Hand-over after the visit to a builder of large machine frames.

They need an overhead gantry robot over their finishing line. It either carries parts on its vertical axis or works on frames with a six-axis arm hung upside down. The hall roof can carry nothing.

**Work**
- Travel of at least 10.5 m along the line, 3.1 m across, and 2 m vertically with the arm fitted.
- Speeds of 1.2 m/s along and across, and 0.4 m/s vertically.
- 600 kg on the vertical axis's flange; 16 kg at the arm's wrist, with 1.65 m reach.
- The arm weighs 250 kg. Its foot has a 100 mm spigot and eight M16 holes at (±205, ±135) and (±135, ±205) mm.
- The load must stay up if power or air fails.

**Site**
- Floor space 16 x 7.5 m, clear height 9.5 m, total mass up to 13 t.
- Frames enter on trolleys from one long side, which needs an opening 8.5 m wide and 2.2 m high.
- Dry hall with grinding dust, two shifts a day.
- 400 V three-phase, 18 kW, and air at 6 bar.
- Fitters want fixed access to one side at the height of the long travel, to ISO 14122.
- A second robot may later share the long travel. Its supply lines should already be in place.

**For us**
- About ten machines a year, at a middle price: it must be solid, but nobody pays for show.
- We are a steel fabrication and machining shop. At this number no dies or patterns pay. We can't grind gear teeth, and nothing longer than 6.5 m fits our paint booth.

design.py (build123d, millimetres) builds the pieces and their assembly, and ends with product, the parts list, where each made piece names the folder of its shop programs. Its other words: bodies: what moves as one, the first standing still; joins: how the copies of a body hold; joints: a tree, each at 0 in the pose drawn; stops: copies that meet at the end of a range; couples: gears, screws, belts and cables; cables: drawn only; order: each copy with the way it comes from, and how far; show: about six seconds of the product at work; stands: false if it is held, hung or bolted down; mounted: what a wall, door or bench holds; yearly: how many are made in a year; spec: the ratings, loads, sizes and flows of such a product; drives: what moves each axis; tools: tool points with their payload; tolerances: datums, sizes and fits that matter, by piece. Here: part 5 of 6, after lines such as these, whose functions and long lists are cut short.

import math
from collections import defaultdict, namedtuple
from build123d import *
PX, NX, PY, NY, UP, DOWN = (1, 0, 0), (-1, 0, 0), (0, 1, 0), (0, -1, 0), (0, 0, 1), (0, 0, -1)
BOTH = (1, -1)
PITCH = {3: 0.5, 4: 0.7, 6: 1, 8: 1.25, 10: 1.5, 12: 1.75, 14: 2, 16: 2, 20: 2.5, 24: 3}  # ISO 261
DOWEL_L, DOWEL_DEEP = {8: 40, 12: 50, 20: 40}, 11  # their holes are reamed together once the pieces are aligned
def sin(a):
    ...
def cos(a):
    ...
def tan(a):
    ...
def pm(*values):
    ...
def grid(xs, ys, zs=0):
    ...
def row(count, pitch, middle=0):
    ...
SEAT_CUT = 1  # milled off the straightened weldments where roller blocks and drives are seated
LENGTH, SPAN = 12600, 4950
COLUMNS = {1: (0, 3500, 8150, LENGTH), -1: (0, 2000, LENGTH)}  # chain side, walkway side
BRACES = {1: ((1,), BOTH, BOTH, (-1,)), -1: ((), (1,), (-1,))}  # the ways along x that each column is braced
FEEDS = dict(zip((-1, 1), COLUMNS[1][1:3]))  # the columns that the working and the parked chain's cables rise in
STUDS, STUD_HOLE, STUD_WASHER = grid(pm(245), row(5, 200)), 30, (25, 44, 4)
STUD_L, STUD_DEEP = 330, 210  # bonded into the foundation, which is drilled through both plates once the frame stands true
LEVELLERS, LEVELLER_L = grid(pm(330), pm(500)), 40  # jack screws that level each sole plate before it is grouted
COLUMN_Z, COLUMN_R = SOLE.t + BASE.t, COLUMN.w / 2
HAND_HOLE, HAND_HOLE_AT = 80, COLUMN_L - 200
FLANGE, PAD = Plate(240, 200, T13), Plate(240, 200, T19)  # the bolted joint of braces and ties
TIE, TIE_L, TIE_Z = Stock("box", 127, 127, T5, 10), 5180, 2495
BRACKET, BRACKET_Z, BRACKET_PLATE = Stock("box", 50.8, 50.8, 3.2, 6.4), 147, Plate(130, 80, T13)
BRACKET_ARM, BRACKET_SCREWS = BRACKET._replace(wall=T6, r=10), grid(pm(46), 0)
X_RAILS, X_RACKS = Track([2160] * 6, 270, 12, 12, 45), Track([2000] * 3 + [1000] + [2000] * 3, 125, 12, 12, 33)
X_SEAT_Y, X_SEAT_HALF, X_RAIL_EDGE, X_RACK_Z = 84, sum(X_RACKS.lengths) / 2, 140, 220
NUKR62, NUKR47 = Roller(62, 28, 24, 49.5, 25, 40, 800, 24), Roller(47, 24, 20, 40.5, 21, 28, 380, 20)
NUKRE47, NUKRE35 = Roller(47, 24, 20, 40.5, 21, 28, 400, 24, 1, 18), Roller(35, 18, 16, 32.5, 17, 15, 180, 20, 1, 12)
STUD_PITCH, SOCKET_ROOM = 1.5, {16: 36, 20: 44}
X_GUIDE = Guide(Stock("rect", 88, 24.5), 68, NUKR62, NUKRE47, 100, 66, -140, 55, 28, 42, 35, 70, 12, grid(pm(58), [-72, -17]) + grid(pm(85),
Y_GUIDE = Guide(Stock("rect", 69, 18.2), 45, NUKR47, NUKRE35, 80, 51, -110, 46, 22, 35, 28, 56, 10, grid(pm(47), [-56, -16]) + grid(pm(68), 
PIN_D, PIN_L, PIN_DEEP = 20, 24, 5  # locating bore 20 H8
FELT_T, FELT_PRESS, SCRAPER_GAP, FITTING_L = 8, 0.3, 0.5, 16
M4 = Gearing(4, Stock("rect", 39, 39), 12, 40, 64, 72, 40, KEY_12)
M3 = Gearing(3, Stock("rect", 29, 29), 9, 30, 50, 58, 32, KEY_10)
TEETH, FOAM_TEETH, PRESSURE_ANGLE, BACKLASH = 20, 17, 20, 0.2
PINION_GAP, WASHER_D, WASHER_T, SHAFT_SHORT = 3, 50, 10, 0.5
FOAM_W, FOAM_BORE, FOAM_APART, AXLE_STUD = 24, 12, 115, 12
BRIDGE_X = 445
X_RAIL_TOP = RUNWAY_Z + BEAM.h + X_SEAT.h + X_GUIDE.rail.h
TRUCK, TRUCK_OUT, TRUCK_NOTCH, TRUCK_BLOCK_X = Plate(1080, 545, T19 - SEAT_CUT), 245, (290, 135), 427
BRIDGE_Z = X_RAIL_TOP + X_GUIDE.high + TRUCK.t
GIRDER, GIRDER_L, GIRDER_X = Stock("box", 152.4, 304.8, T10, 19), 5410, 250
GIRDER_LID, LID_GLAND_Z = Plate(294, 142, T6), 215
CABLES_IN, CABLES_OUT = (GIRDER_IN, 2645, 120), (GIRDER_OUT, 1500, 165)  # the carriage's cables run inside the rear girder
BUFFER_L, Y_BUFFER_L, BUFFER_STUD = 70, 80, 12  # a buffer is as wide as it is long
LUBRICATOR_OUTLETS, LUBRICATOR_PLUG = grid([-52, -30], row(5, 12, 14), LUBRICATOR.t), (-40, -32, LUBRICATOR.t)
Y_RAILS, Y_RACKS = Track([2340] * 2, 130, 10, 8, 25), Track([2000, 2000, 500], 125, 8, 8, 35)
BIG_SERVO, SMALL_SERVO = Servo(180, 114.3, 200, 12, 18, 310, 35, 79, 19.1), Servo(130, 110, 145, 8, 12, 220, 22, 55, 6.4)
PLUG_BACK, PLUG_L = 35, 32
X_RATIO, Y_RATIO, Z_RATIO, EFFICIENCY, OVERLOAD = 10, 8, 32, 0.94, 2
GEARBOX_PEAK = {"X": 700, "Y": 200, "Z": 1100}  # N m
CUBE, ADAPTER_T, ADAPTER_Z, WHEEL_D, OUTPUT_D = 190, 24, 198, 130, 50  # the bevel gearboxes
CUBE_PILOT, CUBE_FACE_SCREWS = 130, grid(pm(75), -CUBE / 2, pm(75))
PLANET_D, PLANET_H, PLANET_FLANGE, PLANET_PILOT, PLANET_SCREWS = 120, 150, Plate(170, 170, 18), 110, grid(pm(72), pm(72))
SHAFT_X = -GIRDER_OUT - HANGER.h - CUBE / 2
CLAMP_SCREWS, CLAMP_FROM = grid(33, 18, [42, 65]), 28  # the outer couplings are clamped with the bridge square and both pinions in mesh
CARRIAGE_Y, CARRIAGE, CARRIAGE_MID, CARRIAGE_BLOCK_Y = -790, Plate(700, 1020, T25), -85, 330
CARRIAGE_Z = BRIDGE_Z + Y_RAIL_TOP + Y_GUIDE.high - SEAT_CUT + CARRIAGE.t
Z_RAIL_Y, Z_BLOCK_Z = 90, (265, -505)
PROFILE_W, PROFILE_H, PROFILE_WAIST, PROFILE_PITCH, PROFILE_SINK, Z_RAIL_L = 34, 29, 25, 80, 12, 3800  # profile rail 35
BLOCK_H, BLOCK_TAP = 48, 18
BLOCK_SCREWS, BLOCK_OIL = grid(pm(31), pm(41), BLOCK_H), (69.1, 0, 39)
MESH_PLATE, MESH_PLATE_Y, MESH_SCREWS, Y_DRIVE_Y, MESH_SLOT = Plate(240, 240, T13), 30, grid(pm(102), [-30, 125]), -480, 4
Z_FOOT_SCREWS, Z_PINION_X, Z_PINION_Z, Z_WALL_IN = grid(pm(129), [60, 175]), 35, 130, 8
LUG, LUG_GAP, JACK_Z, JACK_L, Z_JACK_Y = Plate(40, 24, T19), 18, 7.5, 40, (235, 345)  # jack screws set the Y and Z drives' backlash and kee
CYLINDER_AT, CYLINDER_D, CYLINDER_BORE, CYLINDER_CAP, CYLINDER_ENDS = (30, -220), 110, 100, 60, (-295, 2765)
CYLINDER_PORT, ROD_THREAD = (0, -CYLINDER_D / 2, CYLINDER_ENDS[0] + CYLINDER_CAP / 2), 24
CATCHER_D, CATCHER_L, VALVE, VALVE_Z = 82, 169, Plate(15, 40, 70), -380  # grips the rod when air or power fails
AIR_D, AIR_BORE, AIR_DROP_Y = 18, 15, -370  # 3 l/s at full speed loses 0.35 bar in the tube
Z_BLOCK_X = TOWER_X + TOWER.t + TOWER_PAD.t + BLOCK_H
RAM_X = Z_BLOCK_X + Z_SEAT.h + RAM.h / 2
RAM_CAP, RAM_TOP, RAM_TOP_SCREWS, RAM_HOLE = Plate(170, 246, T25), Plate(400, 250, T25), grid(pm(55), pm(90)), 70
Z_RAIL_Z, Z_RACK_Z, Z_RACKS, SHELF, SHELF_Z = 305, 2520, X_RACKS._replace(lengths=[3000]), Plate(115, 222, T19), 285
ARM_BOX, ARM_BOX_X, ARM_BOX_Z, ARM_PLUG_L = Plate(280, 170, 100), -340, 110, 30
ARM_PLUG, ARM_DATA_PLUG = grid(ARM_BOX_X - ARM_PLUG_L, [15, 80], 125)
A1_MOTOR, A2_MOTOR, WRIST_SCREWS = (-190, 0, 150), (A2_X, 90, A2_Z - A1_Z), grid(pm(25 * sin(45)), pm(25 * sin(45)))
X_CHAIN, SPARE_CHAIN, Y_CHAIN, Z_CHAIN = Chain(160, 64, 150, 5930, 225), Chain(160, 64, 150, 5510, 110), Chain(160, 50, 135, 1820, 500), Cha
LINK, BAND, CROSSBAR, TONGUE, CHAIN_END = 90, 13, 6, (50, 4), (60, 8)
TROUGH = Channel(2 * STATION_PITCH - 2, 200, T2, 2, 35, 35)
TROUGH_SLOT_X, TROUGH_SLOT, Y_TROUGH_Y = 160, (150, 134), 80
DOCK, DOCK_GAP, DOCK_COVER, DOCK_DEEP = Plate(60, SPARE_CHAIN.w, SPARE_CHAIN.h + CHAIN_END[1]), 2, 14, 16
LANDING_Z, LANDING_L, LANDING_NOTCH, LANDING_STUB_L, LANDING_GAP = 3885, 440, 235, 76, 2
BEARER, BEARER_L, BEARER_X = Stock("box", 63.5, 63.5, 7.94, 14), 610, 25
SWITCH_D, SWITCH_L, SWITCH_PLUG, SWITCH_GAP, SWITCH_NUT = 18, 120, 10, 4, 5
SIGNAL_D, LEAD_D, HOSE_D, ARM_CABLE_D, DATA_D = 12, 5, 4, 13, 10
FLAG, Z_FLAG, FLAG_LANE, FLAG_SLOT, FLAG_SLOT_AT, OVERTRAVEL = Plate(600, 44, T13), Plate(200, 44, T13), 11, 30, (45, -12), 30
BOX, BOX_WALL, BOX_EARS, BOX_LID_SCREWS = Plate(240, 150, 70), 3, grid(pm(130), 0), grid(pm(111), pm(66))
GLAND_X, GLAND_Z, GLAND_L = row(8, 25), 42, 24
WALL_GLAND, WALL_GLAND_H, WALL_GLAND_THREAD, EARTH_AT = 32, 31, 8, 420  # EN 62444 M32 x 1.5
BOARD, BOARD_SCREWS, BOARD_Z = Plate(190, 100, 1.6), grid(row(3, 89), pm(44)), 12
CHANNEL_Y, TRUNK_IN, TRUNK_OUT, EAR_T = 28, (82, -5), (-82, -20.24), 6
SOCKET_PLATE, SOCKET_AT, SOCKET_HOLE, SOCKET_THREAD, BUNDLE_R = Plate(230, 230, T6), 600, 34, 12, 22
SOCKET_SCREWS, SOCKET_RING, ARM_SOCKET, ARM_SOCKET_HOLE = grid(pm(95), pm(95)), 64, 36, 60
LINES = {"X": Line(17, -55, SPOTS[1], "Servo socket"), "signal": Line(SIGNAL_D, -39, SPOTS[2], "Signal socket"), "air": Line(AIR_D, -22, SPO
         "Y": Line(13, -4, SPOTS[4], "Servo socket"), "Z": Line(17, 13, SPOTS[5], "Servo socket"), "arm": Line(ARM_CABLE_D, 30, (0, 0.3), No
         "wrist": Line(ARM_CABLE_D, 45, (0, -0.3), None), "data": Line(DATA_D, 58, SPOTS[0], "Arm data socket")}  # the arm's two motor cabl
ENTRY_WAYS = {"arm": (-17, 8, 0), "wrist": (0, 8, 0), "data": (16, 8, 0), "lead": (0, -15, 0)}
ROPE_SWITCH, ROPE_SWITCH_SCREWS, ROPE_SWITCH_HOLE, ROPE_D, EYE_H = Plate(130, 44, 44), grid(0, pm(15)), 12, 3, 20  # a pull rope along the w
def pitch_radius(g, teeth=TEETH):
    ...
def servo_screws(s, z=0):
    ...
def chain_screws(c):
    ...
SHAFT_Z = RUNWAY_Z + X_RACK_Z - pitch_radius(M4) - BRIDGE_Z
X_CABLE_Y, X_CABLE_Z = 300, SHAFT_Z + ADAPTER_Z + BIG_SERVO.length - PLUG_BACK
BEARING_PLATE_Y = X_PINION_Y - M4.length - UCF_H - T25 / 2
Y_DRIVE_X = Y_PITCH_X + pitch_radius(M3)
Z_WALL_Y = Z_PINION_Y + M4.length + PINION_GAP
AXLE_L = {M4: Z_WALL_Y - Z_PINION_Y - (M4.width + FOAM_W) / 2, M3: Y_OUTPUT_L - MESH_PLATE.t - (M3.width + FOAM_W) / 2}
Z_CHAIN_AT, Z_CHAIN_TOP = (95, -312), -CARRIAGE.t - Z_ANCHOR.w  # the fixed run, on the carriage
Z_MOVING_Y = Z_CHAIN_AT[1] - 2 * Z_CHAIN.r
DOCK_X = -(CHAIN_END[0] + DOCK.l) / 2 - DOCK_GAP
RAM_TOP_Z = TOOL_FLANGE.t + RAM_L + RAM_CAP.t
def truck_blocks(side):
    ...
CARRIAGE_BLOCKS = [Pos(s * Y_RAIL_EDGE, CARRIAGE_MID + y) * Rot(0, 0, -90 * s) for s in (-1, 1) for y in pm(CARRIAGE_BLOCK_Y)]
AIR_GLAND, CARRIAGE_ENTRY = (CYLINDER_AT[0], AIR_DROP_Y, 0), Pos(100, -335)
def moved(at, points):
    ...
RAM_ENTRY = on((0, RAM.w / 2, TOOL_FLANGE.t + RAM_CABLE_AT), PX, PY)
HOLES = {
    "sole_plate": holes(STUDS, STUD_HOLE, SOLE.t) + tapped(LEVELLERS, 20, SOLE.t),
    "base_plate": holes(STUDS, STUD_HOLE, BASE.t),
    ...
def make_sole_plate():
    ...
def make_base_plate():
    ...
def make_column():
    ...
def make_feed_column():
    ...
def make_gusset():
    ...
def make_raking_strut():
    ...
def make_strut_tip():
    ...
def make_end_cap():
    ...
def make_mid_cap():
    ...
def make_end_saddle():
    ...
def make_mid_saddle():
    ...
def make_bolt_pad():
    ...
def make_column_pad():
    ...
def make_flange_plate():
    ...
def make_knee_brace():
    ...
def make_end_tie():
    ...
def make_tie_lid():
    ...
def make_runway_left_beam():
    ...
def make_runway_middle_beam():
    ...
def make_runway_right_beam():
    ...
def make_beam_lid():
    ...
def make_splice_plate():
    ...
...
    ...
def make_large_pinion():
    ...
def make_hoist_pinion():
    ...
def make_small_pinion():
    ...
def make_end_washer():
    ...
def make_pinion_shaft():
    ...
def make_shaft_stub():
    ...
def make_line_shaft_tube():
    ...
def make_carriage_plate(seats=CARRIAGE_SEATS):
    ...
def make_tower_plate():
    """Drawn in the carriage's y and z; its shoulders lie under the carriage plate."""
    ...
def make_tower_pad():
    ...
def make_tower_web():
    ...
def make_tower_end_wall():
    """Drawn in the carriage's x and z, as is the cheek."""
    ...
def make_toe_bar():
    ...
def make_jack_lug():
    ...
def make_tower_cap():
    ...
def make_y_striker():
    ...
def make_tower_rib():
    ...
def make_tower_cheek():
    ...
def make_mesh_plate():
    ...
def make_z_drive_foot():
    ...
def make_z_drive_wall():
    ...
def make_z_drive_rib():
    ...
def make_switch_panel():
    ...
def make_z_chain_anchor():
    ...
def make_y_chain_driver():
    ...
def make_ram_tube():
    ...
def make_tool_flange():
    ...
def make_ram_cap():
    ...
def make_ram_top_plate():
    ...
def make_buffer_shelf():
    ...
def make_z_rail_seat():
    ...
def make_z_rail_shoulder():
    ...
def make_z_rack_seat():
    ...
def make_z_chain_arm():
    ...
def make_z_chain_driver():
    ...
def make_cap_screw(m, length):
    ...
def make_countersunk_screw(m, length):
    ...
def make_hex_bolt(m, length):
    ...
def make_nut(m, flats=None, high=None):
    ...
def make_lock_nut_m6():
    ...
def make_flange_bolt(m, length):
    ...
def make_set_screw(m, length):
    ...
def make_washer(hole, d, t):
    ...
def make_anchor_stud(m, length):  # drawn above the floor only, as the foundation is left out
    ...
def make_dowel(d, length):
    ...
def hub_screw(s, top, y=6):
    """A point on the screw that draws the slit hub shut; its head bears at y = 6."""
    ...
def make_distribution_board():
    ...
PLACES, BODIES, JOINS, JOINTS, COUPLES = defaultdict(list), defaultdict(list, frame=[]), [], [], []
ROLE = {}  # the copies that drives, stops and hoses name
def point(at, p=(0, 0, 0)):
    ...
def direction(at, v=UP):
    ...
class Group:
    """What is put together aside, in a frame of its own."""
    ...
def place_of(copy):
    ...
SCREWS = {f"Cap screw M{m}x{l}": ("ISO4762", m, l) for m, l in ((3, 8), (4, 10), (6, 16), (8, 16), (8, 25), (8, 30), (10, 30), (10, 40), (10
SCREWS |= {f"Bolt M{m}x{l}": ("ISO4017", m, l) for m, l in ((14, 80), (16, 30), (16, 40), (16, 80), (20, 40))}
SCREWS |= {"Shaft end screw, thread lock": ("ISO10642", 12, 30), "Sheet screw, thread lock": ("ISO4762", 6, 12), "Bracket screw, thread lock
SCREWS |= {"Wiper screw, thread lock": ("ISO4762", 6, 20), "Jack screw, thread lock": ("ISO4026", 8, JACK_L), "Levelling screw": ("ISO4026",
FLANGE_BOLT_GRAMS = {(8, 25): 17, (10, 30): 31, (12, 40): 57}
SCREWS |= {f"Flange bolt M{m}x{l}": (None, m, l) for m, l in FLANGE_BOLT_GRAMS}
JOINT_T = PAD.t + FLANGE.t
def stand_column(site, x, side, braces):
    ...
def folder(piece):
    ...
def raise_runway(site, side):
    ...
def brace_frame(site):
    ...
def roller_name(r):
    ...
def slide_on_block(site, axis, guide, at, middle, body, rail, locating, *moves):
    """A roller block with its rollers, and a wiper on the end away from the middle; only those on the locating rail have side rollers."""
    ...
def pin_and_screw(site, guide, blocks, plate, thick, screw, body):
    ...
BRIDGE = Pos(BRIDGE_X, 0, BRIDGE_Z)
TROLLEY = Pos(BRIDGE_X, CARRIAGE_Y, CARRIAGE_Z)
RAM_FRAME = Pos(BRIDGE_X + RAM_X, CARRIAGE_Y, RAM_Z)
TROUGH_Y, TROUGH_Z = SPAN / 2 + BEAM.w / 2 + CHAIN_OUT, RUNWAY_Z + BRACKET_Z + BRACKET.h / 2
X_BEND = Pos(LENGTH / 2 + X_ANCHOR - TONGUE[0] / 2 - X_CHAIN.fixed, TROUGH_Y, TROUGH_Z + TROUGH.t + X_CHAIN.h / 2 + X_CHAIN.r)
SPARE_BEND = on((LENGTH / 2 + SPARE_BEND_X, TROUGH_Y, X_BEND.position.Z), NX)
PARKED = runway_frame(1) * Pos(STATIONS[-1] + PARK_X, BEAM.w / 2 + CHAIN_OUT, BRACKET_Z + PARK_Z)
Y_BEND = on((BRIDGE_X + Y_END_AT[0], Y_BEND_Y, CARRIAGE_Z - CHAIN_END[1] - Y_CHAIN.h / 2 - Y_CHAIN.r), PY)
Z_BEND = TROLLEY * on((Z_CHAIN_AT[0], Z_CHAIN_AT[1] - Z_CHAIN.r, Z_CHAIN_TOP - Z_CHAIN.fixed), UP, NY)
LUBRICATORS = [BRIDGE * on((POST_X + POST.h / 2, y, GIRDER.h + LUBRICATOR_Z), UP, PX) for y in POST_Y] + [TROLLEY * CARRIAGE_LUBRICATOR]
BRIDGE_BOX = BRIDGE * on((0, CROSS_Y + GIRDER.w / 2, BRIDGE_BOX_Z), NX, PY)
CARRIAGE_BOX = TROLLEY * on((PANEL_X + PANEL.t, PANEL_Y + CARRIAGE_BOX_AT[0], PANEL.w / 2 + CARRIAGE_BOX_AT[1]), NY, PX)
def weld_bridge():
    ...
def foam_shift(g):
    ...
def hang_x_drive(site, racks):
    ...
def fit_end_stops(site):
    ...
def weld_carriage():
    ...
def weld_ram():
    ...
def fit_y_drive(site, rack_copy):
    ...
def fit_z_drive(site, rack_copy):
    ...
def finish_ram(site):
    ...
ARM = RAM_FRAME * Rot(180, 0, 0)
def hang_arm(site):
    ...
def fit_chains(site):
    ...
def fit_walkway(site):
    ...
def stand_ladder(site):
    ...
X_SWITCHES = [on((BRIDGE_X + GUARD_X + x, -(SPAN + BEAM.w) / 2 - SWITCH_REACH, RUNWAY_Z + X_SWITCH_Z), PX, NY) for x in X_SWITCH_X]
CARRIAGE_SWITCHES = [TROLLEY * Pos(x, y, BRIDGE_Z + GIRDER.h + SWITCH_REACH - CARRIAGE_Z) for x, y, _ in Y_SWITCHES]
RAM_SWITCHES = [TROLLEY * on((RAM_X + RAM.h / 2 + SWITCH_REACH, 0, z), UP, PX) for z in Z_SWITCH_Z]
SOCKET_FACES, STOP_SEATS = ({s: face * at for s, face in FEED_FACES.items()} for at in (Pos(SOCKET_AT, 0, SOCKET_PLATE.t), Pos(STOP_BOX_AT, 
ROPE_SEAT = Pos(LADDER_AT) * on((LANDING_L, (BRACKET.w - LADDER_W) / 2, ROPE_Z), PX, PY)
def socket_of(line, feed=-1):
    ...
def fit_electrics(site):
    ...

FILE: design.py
def erect():
    """The whole machine, from the floor up."""
    site = Group("site")
    for side in BOTH:
        for x, braces in zip(COLUMNS[side], BRACES[side]):
            stand_column(site, x, side, braces)
    tracks = {side: raise_runway(site, side) for side in BOTH}
    brace_frame(site)
    blocks = {side: [Pos(BRIDGE_X, side * SPAN / 2, X_RAIL_TOP) * at for at in truck_blocks(side)] for side in BOTH}
    for side in BOTH:
        for at in blocks[side]:
            slide_on_block(site, "X", X_GUIDE, at, BRIDGE, "bridge", tracks[side][0], side > 0, (-1600, 0, 0))
    bridge, trucks, rails, y_rack = weld_bridge()
    site.fit(bridge, (0, 0, 900))
    for side in BOTH:
        pin_and_screw(site, X_GUIDE, blocks[side], trucks[side], TRUCK.t, "Cap screw M12x40", "bridge")
    hang_x_drive(site, {side: tracks[side][1] for side in BOTH})
    fit_end_stops(site)
    blocks = [TROLLEY * Pos(0, 0, SEAT_CUT - CARRIAGE.t - Y_GUIDE.high) * at for at in CARRIAGE_BLOCKS]
    for k, at in reversed(list(enumerate(blocks))):
        slide_on_block(site, "Y", Y_GUIDE, at, TROLLEY, "carriage", rails[k // 2], k < 2, (0, sum(Y_RAILS.lengths) / 2 + Y_GUIDE.half + 5 - at.position.Y, 0), (0, 0, 500))
    carriage, plate = weld_carriage()
    site.fit(carriage, (0, 0, 900))
    pin_and_screw(site, Y_GUIDE, blocks, plate, CARRIAGE.t - SEAT_CUT, "Cap screw M10x40", "carriage")
    fit_y_drive(site, y_rack)
    ram, z_rack = weld_ram()
    site.fit(ram, (0, 0, -2900))
    fit_z_drive(site, z_rack)
    finish_ram(site)
    hang_arm(site)
    fit_chains(site)
    stand_ladder(site)
    fit_walkway(site)
    fit_electrics(site)
    return site.steps


ORDER = erect()


# ---------------------------------------------------------------- cable ways
def run(body, d, corners):
    """Points and directions along straight lines through the corners, with bends of three diameters' radius."""
    corners = [Vector(c) for c in corners]
    ways = [(b - a).normalized() for a, b in zip(corners, corners[1:])]
    points = [(corners[0], ways[0])]
    for corner, a, b in zip(corners[1:], ways, ways[1:]):
        back = 3 * d * tan(a.get_angle(b) / 2)
        points += [(corner - a * back, a), (corner + b * back, b)] if back > 2 else [(corner, b)]
    return [[body, [round(v, 1) for v in p], [round(v, 3) for v in way]] for p, way in points + [(corners[-1], ways[-1])]]


def round_bend(body, bend, c, offset):
    return [[body, point(bend, (-c.r * sin(a), offset, -c.r * cos(a))), direction(bend, (-cos(a), 0, sin(a)))] for a in range(0, 181, 45)]


def chain_mouths(bend, c, offset):
    return point(bend, (c.fixed, offset, -c.r)), point(bend, (c.moving, offset, c.r))


def cable(d, through, finish="black rubber"):
    return {"d": d, "finish": finish, "through": through}


def behind(line, feed=-1):
    return point(socket_of(line, feed), (0, 0, -SOCKET_THREAD))


def to_bridge(line, feed=-1, bend=X_BEND, c=X_CHAIN):
    """From its socket, up inside the column, under the trough and through an X chain."""
    start, (u, v), lane = behind(line, feed), line.spot, -feed * line.lane
    x, out = FEEDS[feed] + BUNDLE_R * u, COLUMN_Z + HAND_HOLE_AT + BUNDLE_R * v
    y, under, slot = TROUGH_Y + line.lane, TROUGH_Z - 100, LENGTH / 2 + feed * TROUGH_SLOT_X
    mouth = chain_mouths(bend, c, lane)[0]
    way = [start, (x, *start[1:]), (x, start[1], out), (x, y, out), (x, y, under), (slot, y, under), (slot, y, mouth[2]), mouth]
    return run("frame", line.d, way) + round_bend("frame", bend, c, lane)


def to_dock(line):
    ends = grid([0, DOCK_X + DOCK.l / 2 - DOCK_DEEP], line.lane, DOCK.t - SPARE_CHAIN.h / 2)
    return to_bridge(line, 1, SPARE_BEND, SPARE_CHAIN) + run("frame", line.d, moved(PARKED, ends))


def to_carriage(line, before=None):
    """Out of the parked chain's way at once, along inside the rear girder and through the Y chain."""
    start, mouth = chain_mouths(X_BEND, X_CHAIN, line.lane)[1], chain_mouths(Y_BEND, Y_CHAIN, -line.lane)[0]
    u, v = (BUNDLE_R * c for c in line.spot)
    (_, y0, z0), (_, y1, z1) = moved(BRIDGE * Pos(0, u, v), [CABLES_IN, CABLES_OUT])
    turn, inside = start[0] + 140 + line.lane, BRIDGE_X + GIRDER_X + u
    way = [*before, (before[-1][0], y0 + 25, before[-1][2]), (before[-1][0], y0, z0)] if before else [start, (turn, *start[1:]), (turn, y0, z0)]
    way += [(inside, y0, z0), (inside, y1 + 400, z0), (inside, y1, z1), (mouth[0], y1, z1), (mouth[0], mouth[1] + 120, mouth[2]), mouth]
    return run("bridge", line.d, way) + round_bend("bridge", Y_BEND, Y_CHAIN, -line.lane)


def on_carriage(line, way, end):
    start = chain_mouths(Y_BEND, Y_CHAIN, -line.lane)[1]
    x, y, z = start
    return run("carriage", line.d, [start, (x, y + 70, z), (x, y + 70, z + 145), *moved(TROLLEY, way), *end])


def into_box(box, k, out=50):
    """From before gland k to its socket on the board."""
    x = GLAND_X[k]
    socket = {GLAND_X[0]: TRUNK_OUT, GLAND_X[-1]: TRUNK_IN}.get(x, (x, CHANNEL_Y))
    return moved(box, [(x, BOX.w / 2 + GLAND_L + out, GLAND_Z), (x, BOX.w / 2 - 15, GLAND_Z), (*socket, BOARD_Z + BOARD.t + 8)])


def servo_plug(axis, s):
    at = place_of(ROLE[axis][0])
    return moved(at, [(s.flange / 2 + PLUG_L + out, 0, s.length - PLUG_BACK) for out in (70, 0)])


def off(at, p, out=25):
    """The start of a lead that leaves a part along the part's z."""
    return moved(at * Pos(p), [(0, 0, 0), (0, 0, out)])


def through_both(name, way, end):
    line = LINES[name]
    return to_bridge(line) + to_carriage(line) + on_carriage(line, way, end)


def to_arm(name, k, plug):
    """Down through the carriage plate, through the Z chain, down inside the ram and round the tool flange; k counts the cables side by side."""
    d, (dx, dy, _), step = LINES[name].d, ENTRY_WAYS[name], 16 * k
    x, y, _ = point(CARRIAGE_ENTRY, ENTRY_WAYS[name])
    lane = Z_CHAIN_AT[0] - x
    low, high = chain_mouths(Z_BEND, Z_CHAIN, lane)
    down = [(345 + step, 150, 30), (345, 0, 30 + step), (345, -455, 30 + step), (x, -455, 80 + step), (x, y, 80 + step), (x, y, -50), (x, Z_CHAIN_AT[1], Z_CHAIN_TOP + 20)]
    side_hole, over, past = RAM_ENTRY.position.Z - dy, RAM_TOP_Z + RAM_TOP.t + 80 + step, 90 + dx
    y, far, beside = 265 + step, plug[0] - 45 - step, ARM_BOX.l / 2 + step
    way = [(x - RAM_X, Z_MOVING_Y, over), (past, -300, over), (past, -110, over), (dx, dy, over), (dx, dy, side_hole), (dx, y, side_hole),
           (dx, y, -plug[2]), (far, beside, -plug[2]), (far, -plug[1], -plug[2])]
    return cable(d, through_both(name, down, [low]) + round_bend("carriage", Z_BEND, Z_CHAIN, lane) + run("ram", d, [high, *moved(RAM_FRAME, way), point(ARM, plug)]))


def trunks():
    line = LINES["X"]
    start, plug = chain_mouths(X_BEND, X_CHAIN, line.lane)[1], servo_plug("X", BIG_SERVO)[1]
    y, z = start[1], start[2] - BRIDGE_Z
    way = [(-135, y, z), (-135, y + 30, LID_GLAND_Z), *grid(-GIRDER_X, [y + 30, SPAN / 2], LID_GLAND_Z), *grid([-GIRDER_X, SHAFT_X], X_CABLE_Y, X_CABLE_Z)]
    cables = [cable(line.d, to_bridge(line) + run("bridge", line.d, [start, *moved(BRIDGE, way), plug]))]
    cables.append(cable(LINES["Y"].d, through_both("Y", [(326, 150, 30), (326, -425, 30), (280, -435, 14), (40, -425, 12)], servo_plug("Y", SMALL_SERVO))))
    plug = servo_plug("Z", BIG_SERVO)
    cables.append(cable(LINES["Z"].d, through_both("Z", [], [(*plug[0][:2], CARRIAGE_Z + 320), *plug])))
    port = point(TROLLEY * Pos(CYLINDER_AT), CYLINDER_PORT)
    way = [(309, 150, 30), (309, -250, 30), (309, -408, 145), (150, -408, 145), *grid(CYLINDER_AT[0], AIR_DROP_Y, [145, CYLINDER_PORT[2]])]
    cables.append(cable(AIR_D, through_both("air", way, [port]), "black plastic"))
    plugs = moved(Pos(ARM_PLUG), grid(0, row(2, ARM_CABLE_D + 2))) + [ARM_DATA_PLUG]
    cables += [to_arm(name, k, plugs[k]) for k, name in enumerate(("arm", "wrist", "data"))]
    line = LINES["signal"]
    start, way = chain_mouths(X_BEND, X_CHAIN, line.lane)[1], into_box(BRIDGE_BOX, 7)
    cables.append(cable(line.d, to_bridge(line) + run("bridge", line.d, [start, (start[0] + 85, *start[1:]), (way[0][0], start[1], way[0][2]), *way])))
    return cables + [cable(line.d, to_carriage(line, into_box(BRIDGE_BOX, 0)[::-1]) + on_carriage(line, [(292, 150, 30), (292, -240, 30)], into_box(CARRIAGE_BOX, 7, 70)))]


def rope_lead():
    """Down inside the landing post, along bearer, end tie and trough, and down inside the feed column."""
    (x, y, z), wall, bearer, tie = point(ROPE_SEAT, (0, 0, -BRACKET.w / 2)), SPAN / 2 + COLUMN_R + 4, LANDING_Z - BEARER.h - 4, TIE_Z - TIE.h / 2 - 4
    edge, under, lane, hole = -PAD.w / 2 - 10, TROUGH_Z - BRACKET.h - 4, TROUGH_Y - TROUGH.w / 2, COLUMN_Z + HAND_HOLE_AT + BUNDLE_R + 11
    end, column = behind(LINES["signal"]), FEEDS[-1]
    return [*off(ROPE_SEAT, (0, 0, 20), -20 - BRACKET.w / 2), (x, y, bearer), (0, y, bearer), (0, -wall - 60, bearer), (edge, -wall - 60, bearer), (edge, -wall, bearer),
            (edge, -wall, tie), *grid(-COLUMN_R - JOINT_T - TIE.w / 2, [-wall, wall], tie), (edge, wall, tie), (edge, wall, hole), (edge, lane, hole), (edge, lane, under),
            (column, lane, under), (column, lane, hole), (column, SPAN / 2 + 100, hole), (column + 80, SPAN / 2 + 100, hole), (column + 80, SPAN / 2 + 100, end[2] - 80), (column + 80, end[1], end[2] - 80),
            (column + 80, *end[1:]), end]


def leads():
    back, switch_back = GIRDER_L / 2 + 90, (0, 0, SWITCH_L + SWITCH_PLUG)

    def across(k, dx, dz):
        """From the walkway end, inside the rear girder, to gland k of the bridge's box."""
        way = into_box(BRIDGE_BOX, k, 25)
        return [*moved(BRIDGE, grid(GIRDER_X + dx, [-back, back - 25], LID_GLAND_Z + dz)), (way[0][0], back - 25, way[0][2]), *way]

    ways = [("bridge", off(at, switch_back) + across(k, dx, -4)) for at, k, dx in zip(X_SWITCHES, (1, 2), pm(4))]
    plug = off(LUBRICATORS[1], LUBRICATOR_PLUG, 60)
    ways += [("bridge", plug + [(plug[1][0], -back, plug[1][2])] + across(3, 0, 4)), ("bridge", off(LUBRICATORS[0], LUBRICATOR_PLUG, 75) + into_box(BRIDGE_BOX, 6))]
    ways += [("carriage", off(at, switch_back, out) + moved(TROLLEY, [(250 + out, -110, 60)]) + into_box(CARRIAGE_BOX, k, 40)) for at, k, out in zip(RAM_SWITCHES, (2, 1), (26, 18))]
    x, y, _ = point(CARRIAGE_ENTRY, ENTRY_WAYS["lead"])
    valve = moved(TROLLEY * Pos(CYLINDER_AT), grid(-(CATCHER_D + VALVE.l) / 2, [-VALVE.w / 2, y - CYLINDER_AT[1]], VALVE_Z))
    ways += [("carriage", start + moved(TROLLEY, way) + into_box(CARRIAGE_BOX, k, out)) for start, way, k, out in (
        (off(CARRIAGE_SWITCHES[0], switch_back, 45), [(208, -190, 80)], 3, 22),
        (off(CARRIAGE_SWITCHES[1], switch_back, 40), [(208, -330, 80)], 6, 22),
        (off(LUBRICATORS[2], LUBRICATOR_PLUG), [(-173, 448, 115), (225, 448, 115), (225, 150, 12), (232, 90, 12), (232, -200, 12)], 4, 88),
        (valve, [(-15, y, -45), (x, y, -45), (x, y, 40), (168, y, 40), (168, -418, 40), (245, -418, 40), (245, -330, 12)], 5, 88))]
    ways += [("frame", off(STOP_SEATS[feed], (0, 0, 20), -60) + off(socket_of(LINES["signal"], feed), (0, 0, -SOCKET_THREAD), -35)[::-1]) for feed in FEEDS]
    ways.append(("frame", rope_lead()))
    return [cable(LEAD_D, run(body, LEAD_D, way)) for body, way in ways]


def hoses():
    """Oil to every foam pinion, wiper and profile block, and pilot air to the catcher's valve."""
    def into(fitting):
        return off(place_of(fitting), (0, 0, FITTING_L), 20)[::-1]

    ways = []
    for at, side, wipers in zip(LUBRICATORS, BOTH, (ROLE["wipers", "X"][:2], ROLE["wipers", "X"][2:])):
        outlet, y, x = off(at, LUBRICATOR_OUTLETS[2 + 2 * side]), side * (BEARING_PLATE_Y + 70), SHAFT_X + FOAM_APART
        ways.append(("bridge", outlet + [(*outlet[1][:2], BRIDGE_Z + 330)] + moved(BRIDGE, [(-145, side * 2400, 315), (-115, y, 315), (-115, y, -150), (x, y, -150), (x, y, SHAFT_Z + foam_shift(M4) + 11)])))
        for k, (s, fitting) in enumerate(zip(BOTH, wipers)):
            x, y, edge = 3 * s - 162, side * (GIRDER_L / 2 + GIRDER_LID.t + 4), s * (TRUCK.l / 2 + 5)
            way = [(x, y, 330), (x, y, 4), (edge, y, 4), (edge + 30 * s, side * (SPAN / 2 + X_RAIL_EDGE + 20), -20)]
            ways.append(("bridge", off(at, LUBRICATOR_OUTLETS[2 - side * (k + 1)], 35 - 10 * k) + moved(BRIDGE, way) + into(fitting)))
    x, z = Z_PINION_X - foam_shift(M4), Z_PINION_Z + FOAM_APART - SEAT_CUT
    foam = (Y_DRIVE_X - foam_shift(M3), Y_DRIVE_Y + FOAM_APART)
    edge, end, gap = CARRIAGE.l / 2 + 4, CARRIAGE_MID + CARRIAGE.w / 2 - 6, Z_BLOCK_X - BLOCK_OIL[2]
    lower, upper, wipers = ROLE["Z oil"][:2], ROLE["Z oil"][2:], ROLE["wipers", "Y"]
    for outlet, (out, way, fitting) in zip(LUBRICATOR_OUTLETS, (
            (20, [(gap, 170, 110), (gap, Z_RAIL_Y, 110)], lower[0]), (30, [(gap, 170, 120), (gap, -Z_RAIL_Y, 120)], lower[1]),
            (40, [(gap, 170, 130), (gap, -Z_RAIL_Y, 130)], upper[1]), (50, [(gap, 170, 140), (gap, Z_RAIL_Y, 140)], upper[0]),
            (30, [(-300, 190, 120), (-300, 130, 20), (-300, -250, 20), (*foam, 60), (*foam, MESH_PLATE.t - SEAT_CUT)], None),
            (70, [(-120, Z_WALL_Y - 12, z), (x - 11, Z_WALL_Y - 12, z)], None),
            (20, [(-207, end, 110), (-207, end, 18), (edge + 6, end, 18), (edge + 6, 345, 18), (edge + 6, 345, -14), (edge + 6, 380, -49)], wipers[1]),
            (20, [(-219, end, 110), (-219, end, 13), (edge, end, 13), (edge, -544, 13), (edge + 6, -544, -49)], wipers[0]),
            (20, [(-231, 374, 110), (-edge - 6, 374, 110), (-edge - 6, 374, -49)], wipers[3]),
            (20, [(-edge, 295, 110), (-edge, 295, 4), (-edge, -544, 4), (-edge - 6, -544, -49)], wipers[2]))):
        ways.append(("carriage", off(LUBRICATORS[2], outlet, out) + moved(TROLLEY, way) + (into(fitting) if fitting else [])))
    x, z = -CYLINDER_D / 2, CYLINDER_PORT[2]
    pilot = moved(TROLLEY * Pos(CYLINDER_AT), [(x, 0, z), *grid(x - 25, 0, [z, VALVE_Z]), (-CATCHER_D / 2 - VALVE.l, 0, VALVE_Z)])
    return [cable(HOSE_D, run(body, HOSE_D, way), "white plastic") for body, way in ways] + [cable(HOSE_D, run("carriage", HOSE_D, pilot), "blue plastic")]


def wiring():
    rope = [point(ROPE_SEAT, (ROPE_SWITCH.l / 2 + EYE_H, 0, ROPE_SWITCH.t / 2))] + [point(at, (0, 0, EYE_H)) for at in PLACES["Rope eye"][::-1]]
    parked = [cable(line.d, to_dock(line), "black plastic" if name == "air" else "black rubber") for name, line in LINES.items()]
    return trunks() + parked + leads() + hoses() + [cable(ROPE_D, run("frame", ROPE_D, rope), "red plastic")]


# ---------------------------------------------------------------- the list of pieces
S235, S355, C45, CASE_STEEL = "mild steel S235", "structural steel S355", "steel C45", "case-hardening steel 16MnCr5"
GREY, YELLOW, DARK, BLACK, BLACKENED = "#d3d1cd paint", "#d9a406 paint", "#5e5650 paint", "#1d1d1b paint", "blackened steel"


def made(material, finish, names):
    return {name: {"folder": folder(name), "material": material, "finish": finish} for name in names.split(", ")}


def bought(name, material, **parts):
    """The pieces of one unit: each with its finish, its grams, and its threads if it has any."""
    return {piece.replace("_", " "): {"bought": name, "material": material, "finish": finish, "grams": grams, **({"threads": sum(threads, [])} if threads else {})}
            for piece, (finish, grams, *threads) in parts.items()}


def thread(points, d, depth, way=DOWN, male=False, pitch=None):
    return [{"male": male, "d": d, "pitch": pitch or PITCH[d], "from": p, "to": tuple(Vector(p) + Vector(way) * depth)} for p in points]


STEEL, ORANGE, MOTOR_GREY, ORIGIN = "bright steel", "#e8780c paint", "#6d7074 paint", grid(0, 0)
CHAIN_NAME = "energy chain {0.w} x {0.h}, R{0.r}, snap-open, with end brackets and their cable-tie combs"
STEEL_CHAIN_NAME = "steel energy chain {0.w} x {0.h}, R{0.r}, cambered, self-supporting over 6.5 m with 3 kg/m, with end brackets and their cable-tie combs"
RACK_NAME = "helical rack module {0.module}, {0.rack.w} x {0.rack.h} x {1}, right hand, hardened and ground, quality 6, with screw and dowel holes"
RACKS = {"X rack": (M4, X_RACKS, max(X_RACKS.lengths)), "Short X rack": (M4, X_RACKS, min(X_RACKS.lengths)), "Z rack": (M4, Z_RACKS, max(Z_RACKS.lengths)),
         "Y rack": (M3, Y_RACKS, max(Y_RACKS.lengths)), "Short Y rack": (M3, Y_RACKS, min(Y_RACKS.lengths))}
RACK_GRAMS = {M4: 10.2, M3: 5.7}  # a millimetre
TUBE_PLUGS = {"Bracket end cap": BRACKET_ARM, "Ladder end cap": BRACKET, "Bearer end cap": BEARER}
PANEL_SOCKET = ("nickel", 120, thread(ORIGIN, 25, SOCKET_THREAD, male=True, pitch=1.5))
PIECES = {
    **made(S355, GREY, "Column, Feed column, Raking strut, Knee brace, End tie, Runway left beam, Runway middle beam, Runway right beam, Front girder, Rear girder, Cross member, "
                       "Gearbox hanger, Lubricator post, Line shaft tube, Shaft stub, Splice plate"),
    **made(S235, GREY, "Base plate, Gusset, Strut tip, End cap, Mid cap, End saddle, Mid saddle, Bolt pad, Column pad, Flange plate, Tie lid, Beam lid, Switch flag, "
                       "Left rail seat, Middle rail seat, Right rail seat, Left rack seat, Middle rack seat, Right rack seat, Y rack seat, End cross tube, End tube plate, "
                       "Socket plate, Bracket plate, Trough arm, Walkway arm, Crush sleeve, Handrail foot, Guide truck plate, Floating truck plate, Girder lid, Truck rib, Striker, "
                       "Bumper arm, Bumper tip, Y stop plate, Post lid, X chain driver, Y seat, Bearing plate, Tower plate, Tower rib, Tower cheek, Tower cap, "
                       "Tower pad, Tower web, Tower end wall, Toe bar, Mesh plate, Z drive foot, Z drive wall, Z drive rib, Y chain driver"),
    **made(S235, BLACK, "Sole plate, Stop base, Stop plate, Stop rib, Parking stand, Parking shelf"),
    **made(S235, DARK, "Ladder foot, Ladder stile, Ladder rung, Cage hoop, Cage bar, Landing cross tube, Landing side tube, Landing post, Landing stub, Landing plate, Landing bearer, "
                       "Landing outrigger, Landing knee rail, Landing toe plate, Landing back toe plate, Step post, Ladder gusset, End cross angle, End stay"),
    **made(S355, "#85837a paint", "Handrail, Handrail post, Handrail end post, Knee rail, End rail, Ram top plate"),
    **made(S235, "#85837a paint", "Handrail link, Z chain arm, Z chain driver, Switch panel"),
    **made(S235, "#b7b8a5 paint", "Walkway deck"),
    **made(S235, YELLOW, "Truck guard, Carriage plate, Y striker, Z chain anchor, Tool flange, Ram cap, Buffer shelf, Z rail seat, Z rail shoulder, Z rack seat, Z switch flag, Jack lug"),
    **made(S355, YELLOW, "Ram tube"),
    "Ram gusset": {"folder": "gusset", "material": S235, "finish": YELLOW},
    **made("galvanised steel DX51D", "zinc steel", "Chain trough, End trough"),
    **made(C45, BLACKENED, "X rail, Y rail"),
    **made(C45, BLACKENED, "Pinion shaft, Axle post, End washer"),
    **made(S235, BLACKENED, "Scraper, Floating scraper, Mesh shim"),
    **made("felt", "grey felt", "Wiper felt"),
    **made(CASE_STEEL, BLACKENED, "Large pinion, Hoist pinion, Small pinion"),
    **made("ductile iron", BLACKENED, "X roller block, Y roller block"),
    **made("FR4", "green plastic", "Distribution board"),
    **{name: {"bought": f"{standard} M{m}x{length}"} for name, (standard, m, length) in SCREWS.items() if standard},
    **{piece: entry for (m, l), grams in FLANGE_BOLT_GRAMS.items() for piece, entry in bought(
        f"hex flange bolt M{m} x {l}, class 8.8, zinc plated, DIN 6921", "steel, class 8.8", **{f"Flange bolt M{m}x{l}": ("zinc steel", grams, thread(ORIGIN, m, l, male=True))}).items()},
    **{f"Dowel {d}x{length}": {"bought": f"ISO2338 {d}x{length}"} for d, length in DOWEL_L.items()},
    **{f"Nut M{m}": {"bought": f"ISO4032 M{m}"} for m in (14, 24)},
    **{f"Roller nut M{m}, thread lock": {"bought": f"ISO4035 M{m}x{STUD_PITCH}"} for m in (16, 20, 24)},
    "Lock nut M6": {"bought": "ISO7040 M6"},
    **bought(f"bonded anchor stud M24 x {STUD_L}, class 8.8, set {STUD_DEEP} deep in resin", "steel", Anchor_stud=("zinc steel", 430, thread(ORIGIN, 24, STUD_L - STUD_DEEP, male=True))),
    "Washer M24": {"bought": "ISO7089 M24"},
    "Locating pin": {"bought": f"ISO2338 {PIN_D}x{PIN_L}"},
    "Flange dowel": {"bought": "ISO2338 12x30"},
    **bought("parallel key DIN6885 A 12 x 8 x 63", C45, Key_12x8=(STEEL, 45)),
    **bought("parallel key DIN6885 A 10 x 8 x 50", C45, Key_10x8=(STEEL, 30)),
    **{piece: entry for name, (g, _, length) in RACKS.items() for piece, entry in bought(
        RACK_NAME.format(g, length), C45, **{name: (BLACKENED, RACK_GRAMS[g] * length)}).items()},
    **{piece: entry for r in (NUKR62, NUKR47, NUKRE47, NUKRE35) for piece, entry in bought(
        f"stud track roller bearing {'NUKRE' if r.throw else 'NUKR'}{r.d}, sealed, {r.kn} kN", "bearing steel 100Cr6",
        **{roller_name(r) + " stud": (STEEL, 0.6 * r.grams, thread(grid(0, 0, r.thread_l - r.stud_l), r.stud, r.thread_l, male=True, pitch=STUD_PITCH)),
           roller_name(r) + " ring": (STEEL, 0.4 * r.grams)}).items()},
    **bought("AC servo motor 180 flange, 6 kW, 400 V, 13 A, 19.1 N m, 3000 rpm, with 32 N m brake, PTC thermal protector and multiturn absolute encoder", "steel",
             Large_servo_stator=("#b9b7b3 paint", 24000), Large_servo_rotor=(STEEL, 8500)),
    **bought("AC servo motor 130 flange, 2 kW, 400 V, 5 A, 6.4 N m, 3000 rpm, with 12 N m brake, PTC thermal protector and multiturn absolute encoder", "steel",
             Small_servo_stator=("#b9b7b3 paint", 7000), Small_servo_rotor=(STEEL, 2800)),
    **bought(f"hypoid bevel gearbox size 190, {X_RATIO}:1, through shaft 40, {GEARBOX_PEAK['X']} N m", "steel", X_gearbox=(GREY, 22000, thread(servo_screws(BIG_SERVO, ADAPTER_Z), 12, ADAPTER_T)),
             X_gearbox_input=(STEEL, 1500, thread(hub_screw(BIG_SERVO, ADAPTER_Z, -1), 6, 13, NY)), X_gearbox_output=(STEEL, 9500)),
    **bought(f"planetary gearbox size 120, {Y_RATIO}:1, shaft 32, {GEARBOX_PEAK['Y']} N m", "steel", Y_gearbox=(GREY, 5500, thread(servo_screws(SMALL_SERVO, PLANET_H), 8, ADAPTER_T)),
             Y_gearbox_input=(STEEL, 400, thread(hub_screw(SMALL_SERVO, PLANET_H, -1), 6, 13, NY)), Y_gearbox_output=(STEEL, 3500, thread(grid(0, 0, SHAFT_SHORT), 12, 24, UP))),
    **bought(f"bevel planetary gearbox size 190, {Z_RATIO}:1, splined shaft 8 x 42 x 46, {GEARBOX_PEAK['Z']} N m", "steel",
             Z_gearbox=(GREY, 21000, thread(servo_screws(BIG_SERVO, ADAPTER_Z), 12, ADAPTER_T), thread(CUBE_FACE_SCREWS, 12, 22, PY)),
             Z_gearbox_input=(STEEL, 1500, thread(hub_screw(BIG_SERVO, ADAPTER_Z, -1), 6, 13, NY)), Z_gearbox_output=(STEEL, 8000, thread(grid(0, 0, SHAFT_SHORT), 12, 24, UP))),
    **bought("flanged gear coupling, one flexible and one rigid half, bores 40 with keyways, 900 N m", "steel", Coupling=(GREY, 5000)),
    **bought("flanged gear coupling, bores 40, one flexible half with keyway and one rigid half with slit clamp hub, 700 N m", "steel",
             Clamp_coupling=(GREY, 6000, thread([(x, -1, z) for x, _, z in CLAMP_SCREWS], 12, 26, NY))),
    **bought("four-bolt flange bearing with grub screws, shaft 40, bolts 102 apart, 29.6 kN", "cast iron", Flange_bearing=(BLACK, 1620), Flange_bearing_inner_ring=(STEEL, 280)),

    **{piece: entry for size, g in (("Large", M4), ("Small", M3)) for piece, entry in {
        **bought(f"lubricating pinion module {g.module}, {FOAM_TEETH} teeth, with axle", "steel", **{f"{size} greasing axle": (STEEL, 4 * AXLE_L[g], thread(grid(0, 0, FOAM_W + AXLE_L[g]), 10, AXLE_STUD, UP, True))}),
        **bought(f"lubricating pinion module {g.module}, {FOAM_TEETH} teeth, with axle", "foam", **{f"{size} greasing pinion": ("red plastic", 5 * g.module)})}.items()},
    **bought("oil lubricator 24 V, 400 cm3, with ten metered outlets, those not used plugged", "PA6", Lubricator=("#d3d1cd plastic", 1400)),
    **bought("push-in fitting M6 for 4 mm tube, straight", "brass", Oil_fitting=("nickel", 8, thread(ORIGIN, 6, 4.5, male=True))),
    **bought(f"profile rail and carriage 35, long flanged, {Z_RAIL_L} long, 60.2 kN", "bearing steel", Z_rail=(BLACKENED, 23700),
             Z_rail_block=("ground steel", 2060, thread(BLOCK_SCREWS, 10, BLOCK_TAP), thread([BLOCK_OIL], 6, 6, NX))),
    **bought("hydraulic buffer 63 x 60 stroke, front flange, 3 kJ", "steel", Shock_absorber=("#b3201f paint", 6500)),  # one piece with its plunger
    **bought("cellular polyurethane buffer 70 x 70, stud M12, 460 J", "TPU", Buffer=("#b3201f plastic", 200, thread(ORIGIN, 12, BUFFER_STUD, male=True))),
    **bought("cellular polyurethane buffer 80 x 80, stud M12, 800 J", "TPU", Y_buffer=("#b3201f plastic", 300, thread(ORIGIN, 12, BUFFER_STUD, male=True))),
    **bought("air cylinder, bore 100, stroke 2900, 6 bar, with mid flange, push-in port, breather, and a self-locking 15 kN safety catcher on its 28 rod, air-released by a 24 V valve", "aluminium",
             Counterbalance_cylinder=("#7d787c paint", 24000), Counterbalance_rod=("chrome", 18500, thread(ORIGIN, 20, ROD_THREAD, male=True, pitch=1.5))),
    **bought(STEEL_CHAIN_NAME.format(X_CHAIN), "steel", X_energy_chain=(BLACK, 49700), Parked_energy_chain=(BLACK, 45700),
             Chain_end=(BLACK, 850, thread(grid(0, chain_screws(X_CHAIN)), 6, CHAIN_END[1]))),
    **bought(CHAIN_NAME.format(Y_CHAIN), "PA6-GF30", Y_energy_chain=("black plastic", 6000), Y_chain_end=("black plastic", 120, thread(grid(0, chain_screws(Y_CHAIN)), 6, CHAIN_END[1]))),
    **bought(CHAIN_NAME.format(Z_CHAIN), "PA6-GF30", Z_energy_chain=("black plastic", 7200), Z_chain_end=("black plastic", 100, thread(grid(0, chain_screws(Z_CHAIN)), 6, CHAIN_END[1]))),
    **bought("keyed modular docking connector for seven cables and one self-sealing air line, 630 V, 30 A, with protective cover, IP65", "PA6-GF30",
             Docking_connector=("black plastic", 900, thread(grid(0, chain_screws(SPARE_CHAIN)), 6, 10, UP))),
    **{piece: entry for name, s in TUBE_PLUGS.items() for piece, entry in bought(
        f"ribbed end cap for square tube {s.w} x {s.wall}", "LDPE", **{name: ("black plastic", round(s.w / 3))}).items()},
    **bought("inductive proximity switch M18, 24 V, PNP NC, 8 mm, M12 plug", "brass", Limit_switch=("nickel", 110, thread(ORIGIN, SWITCH_D, SWITCH_L, UP, True, 1))),
    **bought("lock nut M18 x 1", "brass", Switch_nut=("nickel", 10, thread(ORIGIN, SWITCH_D, SWITCH_NUT, UP, pitch=1))),
    **bought("die-cast junction box 240 x 150 x 70, IP66, with eight cable glands", "aluminium",
             Junction_box=(GREY, 900, thread(moved(Pos(0, 0, BOX.t), BOX_LID_SCREWS), 4, 12), thread(moved(Pos(0, 0, BOARD_Z), BOARD_SCREWS), 3, 8))),
    **bought("clear lid with gasket for junction box 240 x 150", "PC", Junction_box_lid=("clear", 130)),
    **bought("keyed hybrid panel socket M23 with leading earth pin, 630 V, 30 A", "brass", Servo_socket=PANEL_SOCKET),
    **bought("keyed signal panel socket M23, 19 poles, 63 V, 8 A", "brass", Signal_socket=PANEL_SOCKET),
    **bought("keyed motor and brake panel socket of the arm's cable set, 37 poles, 500 V, 13 A", "brass",
             Arm_socket=("nickel", 220, thread(ORIGIN, ARM_SOCKET, SOCKET_THREAD, male=True, pitch=1.5))),
    **bought("keyed encoder bus panel socket M23 of the arm's cable set, 17 poles, shielded", "brass", Arm_data_socket=PANEL_SOCKET),
    **bought(f"split cable entry plate for a {RAM_HOLE} hole, with four slit strain-relief inserts", "PA6", Cable_entry=("black plastic", 110)),
    **bought("brass cable gland M32 x 1.5, cable 14 to 21 mm, IP68", "brass",  # the rear girder's two have a seal with three holes
             Cable_gland=("nickel", 130, thread(ORIGIN, WALL_GLAND, WALL_GLAND_THREAD, male=True, pitch=1.5))),
    **bought("sealing plug for an unused cable gland", "PA6", Gland_plug=("red plastic", 1)),
    **bought("protective earth stud M6 with nut and toothed washer", "brass", Earth_stud=("brass", 24, thread(ORIGIN, 6, 8, male=True))),
    **bought("edge trim for 2 mm sheet, cut to length", "rubber EPDM", Edge_trim=("black rubber", 20)),
    **bought(f"rubber grommet for a {HAND_HOLE} hole", "rubber EPDM", Grommet=("black rubber", 30)),
    **bought(f"rubber grommet for a {HAND_HOLE} hole in a 10 mm wall", "rubber EPDM", Girder_grommet=("black rubber", 35)),
    **bought(f"bulkhead air coupling M25 for tube {AIR_D} x {AIR_BORE}", "brass", Air_inlet=("brass", 110, thread(ORIGIN, 25, SOCKET_THREAD, male=True, pitch=1.5))),
    **bought("emergency stop box with rear cable entry, 40 mm latching head, 2 NC, 24 V", "ABS", Emergency_stop_box=("yellow plastic", 125), Emergency_stop_button=("red plastic", 14)),
    **bought("rope-pull emergency stop switch with rear cable entry, rope and tensioner, latching, 2 NC, 24 V", "zinc", Rope_switch=(YELLOW, 450)),
    **bought("rope guide eye bolt M6", "steel", Rope_eye=("zinc steel", 22, thread(ORIGIN, 6, 8, male=True))),
    **bought("six-axis industrial robot arm for ceiling mounting, 16 kg, 1650 reach, with servo motors, reducers, brakes and absolute encoders", "aluminium",
             Arm_base=(MOTOR_GREY, 78000), Arm_turret=(ORANGE, 68000), Arm_turret_motor=(MOTOR_GREY, 11000), Arm_shoulder_motor=(MOTOR_GREY, 15000),
             Arm_lower_link=(ORANGE, 32000), Arm_elbow=(ORANGE, 32000), Arm_forearm=(ORANGE, 11000), Arm_wrist=(ORANGE, 2500), Arm_flange=(STEEL, 500, thread(WRIST_SCREWS, 6, 10))),
}
for name in ("Truck guard", "Carriage plate", "Switch panel"):  # what screws into these carries a nut as well
    PIECES[name]["threads"] = [t for h in HOLES[folder(name)] if h.tap for t in thread([h.at], h.tap, h.tap_depth - 2 * h.pitch, h.along, pitch=h.pitch)]


def copies(name, piece):
    return [place * piece for place in PLACES[name]]


def rack_drive(axis, servo, ratio, g, speed):
    force = round(servo.newton_metres * ratio * EFFICIENCY / pitch_radius(g) * 1000, -1)
    peak = min(OVERLOAD * force, round(GEARBOX_PEAK[axis] / pitch_radius(g) * 1000, -2))
    return {"joint": axis, "by": ROLE[axis], "rated": force, "peak": peak, "speed": speed, "brake": True}


if __name__ == "__main__":
    assembly = Compound(children=[
        *copies("Column", make_column()),  # Column
        *copies("Feed column", make_feed_column()),  # Feed column
        *copies("Raking strut", make_raking_strut()),  # Raking strut
        *copies("Knee brace", make_knee_brace()),  # Knee brace
        *copies("End tie", make_end_tie()),  # End tie
        *copies("Runway left beam", make_runway_left_beam()),  # Runway left beam
        *copies("Runway middle beam", make_runway_middle_beam()),  # Runway middle beam
        *copies("Runway right beam", make_runway_right_beam()),  # Runway right beam
        *copies("Front girder", make_front_girder()),  # Front girder
        *copies("Rear girder", make_rear_girder()),  # Rear girder
        *copies("Cross member", make_cross_member()),  # Cross member
        *copies("Gearbox hanger", make_gearbox_hanger()),  # Gearbox hanger
        *copies("Lubricator post", make_lubricator_post()),  # Lubricator post
        *copies("Line shaft tube", make_line_shaft_tube()),  # Line shaft tube
        *copies("Shaft stub", make_shaft_stub()),  # Shaft stub
        *copies("Base plate", make_base_plate()),  # Base plate
        *copies("Gusset", make_gusset()),  # Gusset
        *copies("Strut tip", make_strut_tip()),  # Strut tip
        *copies("End cap", make_end_cap()),  # End cap
        *copies("Mid cap", make_mid_cap()),  # Mid cap
        *copies("End saddle", make_end_saddle()),  # End saddle
        *copies("Mid saddle", make_mid_saddle()),  # Mid saddle
        *copies("Bolt pad", make_bolt_pad()),  # Bolt pad
        *copies("Column pad", make_column_pad()),  # Column pad
        *copies("Flange plate", make_flange_plate()),  # Flange plate
        *copies("Tie lid", make_tie_lid()),  # Tie lid
        *copies("Beam lid", make_beam_lid()),  # Beam lid
        *copies("Splice plate", make_splice_plate()),  # Splice plate
        *copies("Left rail seat", make_rail_seat("left")),  # Left rail seat
        *copies("Middle rail seat", make_rail_seat("middle")),  # Middle rail seat
        *copies("Right rail seat", make_rail_seat("right")),  # Right rail seat
        *copies("Left rack seat", make_rack_seat("left")),  # Left rack seat
        *copies("Middle rack seat", make_rack_seat("middle")),  # Middle rack seat
        *copies("Right rack seat", make_rack_seat("right")),  # Right rack seat
        *copies("Switch flag", make_switch_flag(FLAG)),  # Switch flag
        *copies("Z switch flag", make_switch_flag(Z_FLAG)),  # Z switch flag
        *copies("Socket plate", make_socket_plate()),  # Socket plate
        *copies("Bracket plate", make_bracket_plate()),  # Bracket plate
        *copies("Trough arm", make_trough_arm()),  # Trough arm
        *copies("Parking stand", make_parking_stand()),  # Parking stand
        *copies("Parking shelf", make_parking_shelf()),  # Parking shelf
        *copies("Walkway arm", make_walkway_arm()),  # Walkway arm
        *copies("Crush sleeve", make_crush_sleeve()),  # Crush sleeve
        *copies("Handrail foot", make_handrail_foot()),  # Handrail foot
        *copies("Guide truck plate", make_guide_truck_plate()),  # Guide truck plate
        *copies("Floating truck plate", make_floating_truck_plate()),  # Floating truck plate
        *copies("Girder lid", make_girder_lid()),  # Girder lid
        *copies("Truck rib", make_truck_rib()),  # Truck rib
        *copies("Striker", make_striker()),  # Striker
        *copies("Bumper arm", make_bumper_arm()),  # Bumper arm
        *copies("Bumper tip", make_bumper_tip()),  # Bumper tip
        *copies("Y stop plate", make_y_stop_plate()),  # Y stop plate
        *copies("Post lid", make_post_lid()),  # Post lid
        *copies("X chain driver", make_x_chain_driver()),  # X chain driver
        *copies("Y seat", make_y_seat()),  # Y seat
        *copies("Y rack seat", make_y_rack_seat()),  # Y rack seat
        *copies("Bearing plate", make_bearing_plate()),  # Bearing plate
        *copies("Tower plate", make_tower_plate()),  # Tower plate
        *copies("Tower rib", make_tower_rib()),  # Tower rib
        *copies("Tower cheek", make_tower_cheek()),  # Tower cheek
        *copies("Tower cap", make_tower_cap()),  # Tower cap
        *copies("Tower pad", make_tower_pad()),  # Tower pad
        *copies("Tower web", make_tower_web()),  # Tower web
        *copies("Tower end wall", make_tower_end_wall()),  # Tower end wall
        *copies("Toe bar", make_toe_bar()),  # Toe bar
        *copies("Jack lug", make_jack_lug()),  # Jack lug
        *copies("Mesh plate", make_mesh_plate()),  # Mesh plate
        *copies("Z drive foot", make_z_drive_foot()),  # Z drive foot
        *copies("Z drive wall", make_z_drive_wall()),  # Z drive wall
        *copies("Z drive rib", make_z_drive_rib()),  # Z drive rib
        *copies("Y chain driver", make_y_chain_driver()),  # Y chain driver
        *copies("Sole plate", make_sole_plate()),  # Sole plate
        *copies("Stop base", make_stop_base()),  # Stop base
        *copies("Stop plate", make_stop_plate()),  # Stop plate
        *copies("Stop rib", make_stop_rib()),  # Stop rib
        *copies("Ladder foot", make_ladder_foot()),  # Ladder foot
        *copies("Ladder stile", make_ladder_stile()),  # Ladder stile
        *copies("Ladder rung", make_ladder_rung()),  # Ladder rung
        *copies("Cage hoop", make_cage_hoop()),  # Cage hoop
        *copies("Cage bar", make_cage_bar()),  # Cage bar
        *copies("Landing cross tube", make_landing_cross_tube()),  # Landing cross tube
        *copies("Landing side tube", make_landing_side_tube()),  # Landing side tube
        *copies("Landing post", make_landing_post()),  # Landing post
        *copies("Landing stub", make_landing_stub()),  # Landing stub
        *copies("Landing plate", make_landing_plate()),  # Landing plate
        *copies("Landing toe plate", make_landing_toe_plate()),  # Landing toe plate
        *copies("Landing back toe plate", make_landing_back_toe_plate()),  # Landing back toe plate
        *copies("Landing bearer", make_landing_bearer()),  # Landing bearer
        *copies("Landing outrigger", make_landing_outrigger()),  # Landing outrigger
        *copies("Landing knee rail", make_landing_knee_rail()),  # Landing knee rail
        *copies("Step post", make_step_post()),  # Step post
        *copies("Handrail", make_handrail()),  # Handrail
        *copies("Handrail post", make_handrail_post()),  # Handrail post
        *copies("Handrail end post", make_handrail_end_post()),  # Handrail end post
        *copies("Knee rail", make_knee_rail()),  # Knee rail
        *copies("Ram top plate", make_ram_top_plate()),  # Ram top plate
        *copies("Handrail link", make_handrail_link()),  # Handrail link
        *copies("Z chain arm", make_z_chain_arm()),  # Z chain arm
        *copies("Z chain driver", make_z_chain_driver()),  # Z chain driver
        *copies("Switch panel", make_switch_panel()),  # Switch panel
        *copies("Walkway deck", make_walkway_deck()),  # Walkway deck
        *copies("End cross angle", make_end_cross_angle()),  # End cross angle
        *copies("End cross tube", make_end_cross_tube()),  # End cross tube
        *copies("End stay", make_end_stay()),  # End stay
        *copies("End tube plate", make_end_tube_plate()),  # End tube plate
        *copies("End rail", make_end_rail()),  # End rail
        *copies("Truck guard", make_truck_guard()),  # Truck guard
        *copies("Carriage plate", make_carriage_plate()),  # Carriage plate
        *copies("Y striker", make_y_striker()),  # Y striker
        *copies("Z chain anchor", make_z_chain_anchor()),  # Z chain anchor
        *copies("Tool flange", make_tool_flange()),  # Tool flange
        *copies("Ram cap", make_ram_cap()),  # Ram cap
        *copies("Buffer shelf", make_buffer_shelf()),  # Buffer shelf
        *copies("Z rail seat", make_z_rail_seat()),  # Z rail seat
        *copies("Z rail shoulder", make_z_rail_shoulder()),  # Z rail shoulder
        *copies("Z rack seat", make_z_rack_seat()),  # Z rack seat
        *copies("Ram tube", make_ram_tube()),  # Ram tube
        *copies("Ram gusset", make_gusset()),  # Ram gusset
        *copies("Ladder gusset", make_ladder_gusset()),  # Ladder gusset
        *copies("Chain trough", make_chain_trough()),  # Chain trough
        *copies("End trough", make_end_trough()),  # End trough
        *copies("X rail", make_x_rail()),  # X rail
        *copies("Y rail", make_y_rail()),  # Y rail
        *copies("Pinion shaft", make_pinion_shaft()),  # Pinion shaft
        *copies("Axle post", make_axle_post()),  # Axle post
        *copies("End washer", make_end_washer()),  # End washer
        *copies("Large pinion", make_large_pinion()),  # Large pinion
        *copies("Hoist pinion", make_hoist_pinion()),  # Hoist pinion
        *copies("Small pinion", make_small_pinion()),  # Small pinion
        *copies("X roller block", make_x_roller_block()),  # X roller block
        *copies("Y roller block", make_y_roller_block()),  # Y roller block
        *copies("Wiper felt", make_wiper_felt()),  # Wiper felt
        *copies("Scraper", make_scraper()),  # Scraper
        *copies("Floating scraper", make_floating_scraper()),  # Floating scraper
        *copies("Mesh shim", make_mesh_shim()),  # Mesh shim
        *copies("Distribution board", make_distribution_board()),  # Distribution board
        *copies("Cap screw M3x8", make_cap_screw(3, 8)),  # Cap screw M3x8
        *copies("Cap screw M4x10", make_cap_screw(4, 10)),  # Cap screw M4x10
        *copies("Cap screw M6x16", make_cap_screw(6, 16)),  # Cap screw M6x16
        *copies("Cap screw M8x16", make_cap_screw(8, 16)),  # Cap screw M8x16
        *copies("Cap screw M8x25", make_cap_screw(8, 25)),  # Cap screw M8x25
        *copies("Cap screw M8x30", make_cap_screw(8, 30)),  # Cap screw M8x30
        *copies("Cap screw M10x30", make_cap_screw(10, 30)),  # Cap screw M10x30
        *copies("Cap screw M10x40", make_cap_screw(10, 40)),  # Cap screw M10x40
        *copies("Cap screw M10x45", make_cap_screw(10, 45)),  # Cap screw M10x45
        *copies("Cap screw M12x40", make_cap_screw(12, 40)),  # Cap screw M12x40
        *copies("Cap screw M12x45", make_cap_screw(12, 45)),  # Cap screw M12x45
        *copies("Cap screw M16x45", make_cap_screw(16, 45)),  # Cap screw M16x45
        *copies("Bolt M14x80", make_hex_bolt(14, 80)),  # Bolt M14x80
        *copies("Bolt M16x30", make_hex_bolt(16, 30)),  # Bolt M16x30
        *copies("Bolt M16x40", make_hex_bolt(16, 40)),  # Bolt M16x40
        *copies("Bolt M16x80", make_hex_bolt(16, 80)),  # Bolt M16x80
        *copies("Bolt M20x40", make_hex_bolt(20, 40)),  # Bolt M20x40
        *copies("Flange bolt M8x25", make_flange_bolt(8, 25)),  # Flange bolt M8x25
        *copies("Flange bolt M10x30", make_flange_bolt(10, 30)),  # Flange bolt M10x30
        *copies("Flange bolt M12x40", make_flange_bolt(12, 40)),  # Flange bolt M12x40
        *copies("Wiper screw, thread lock", make_cap_screw(6, 20)),  # Wiper screw, thread lock
        *copies("Jack screw, thread lock", make_set_screw(8, JACK_L)),  # Jack screw, thread lock
        *copies("Levelling screw", make_set_screw(20, LEVELLER_L)),  # Levelling screw
        *copies("Shaft end screw, thread lock", make_countersunk_screw(12, 30)),  # Shaft end screw, thread lock
        *copies("Sheet screw, thread lock", make_cap_screw(6, 12)),  # Sheet screw, thread lock
        *copies("Bracket screw, thread lock", make_cap_screw(12, 25)),  # Bracket screw, thread lock
        *copies("Nut M14", make_nut(14)),  # Nut M14
        *copies("Nut M24", make_nut(24)),  # Nut M24
        *copies("Roller nut M16, thread lock", make_nut(16, high=8)),  # Roller nut M16, thread lock
        *copies("Roller nut M20, thread lock", make_nut(20, high=10)),  # Roller nut M20, thread lock
        *copies("Roller nut M24, thread lock", make_nut(24, high=12)),  # Roller nut M24, thread lock
        *copies("Lock nut M6", make_lock_nut_m6()),  # Lock nut M6
        *copies("Anchor stud", make_anchor_stud(24, STUD_L - STUD_DEEP)),  # Anchor stud
        *copies("Washer M24", make_washer(*STUD_WASHER)),  # Washer M24
        *copies("Dowel 8x40", make_dowel(8, DOWEL_L[8])),  # Dowel 8x40
        *copies("Dowel 12x50", make_dowel(12, DOWEL_L[12])),  # Dowel 12x50
        *copies("Dowel 20x40", make_dowel(20, DOWEL_L[20])),  # Dowel 20x40
        *copies("Locating pin", make_dowel(PIN_D, PIN_L)),  # Locating pin
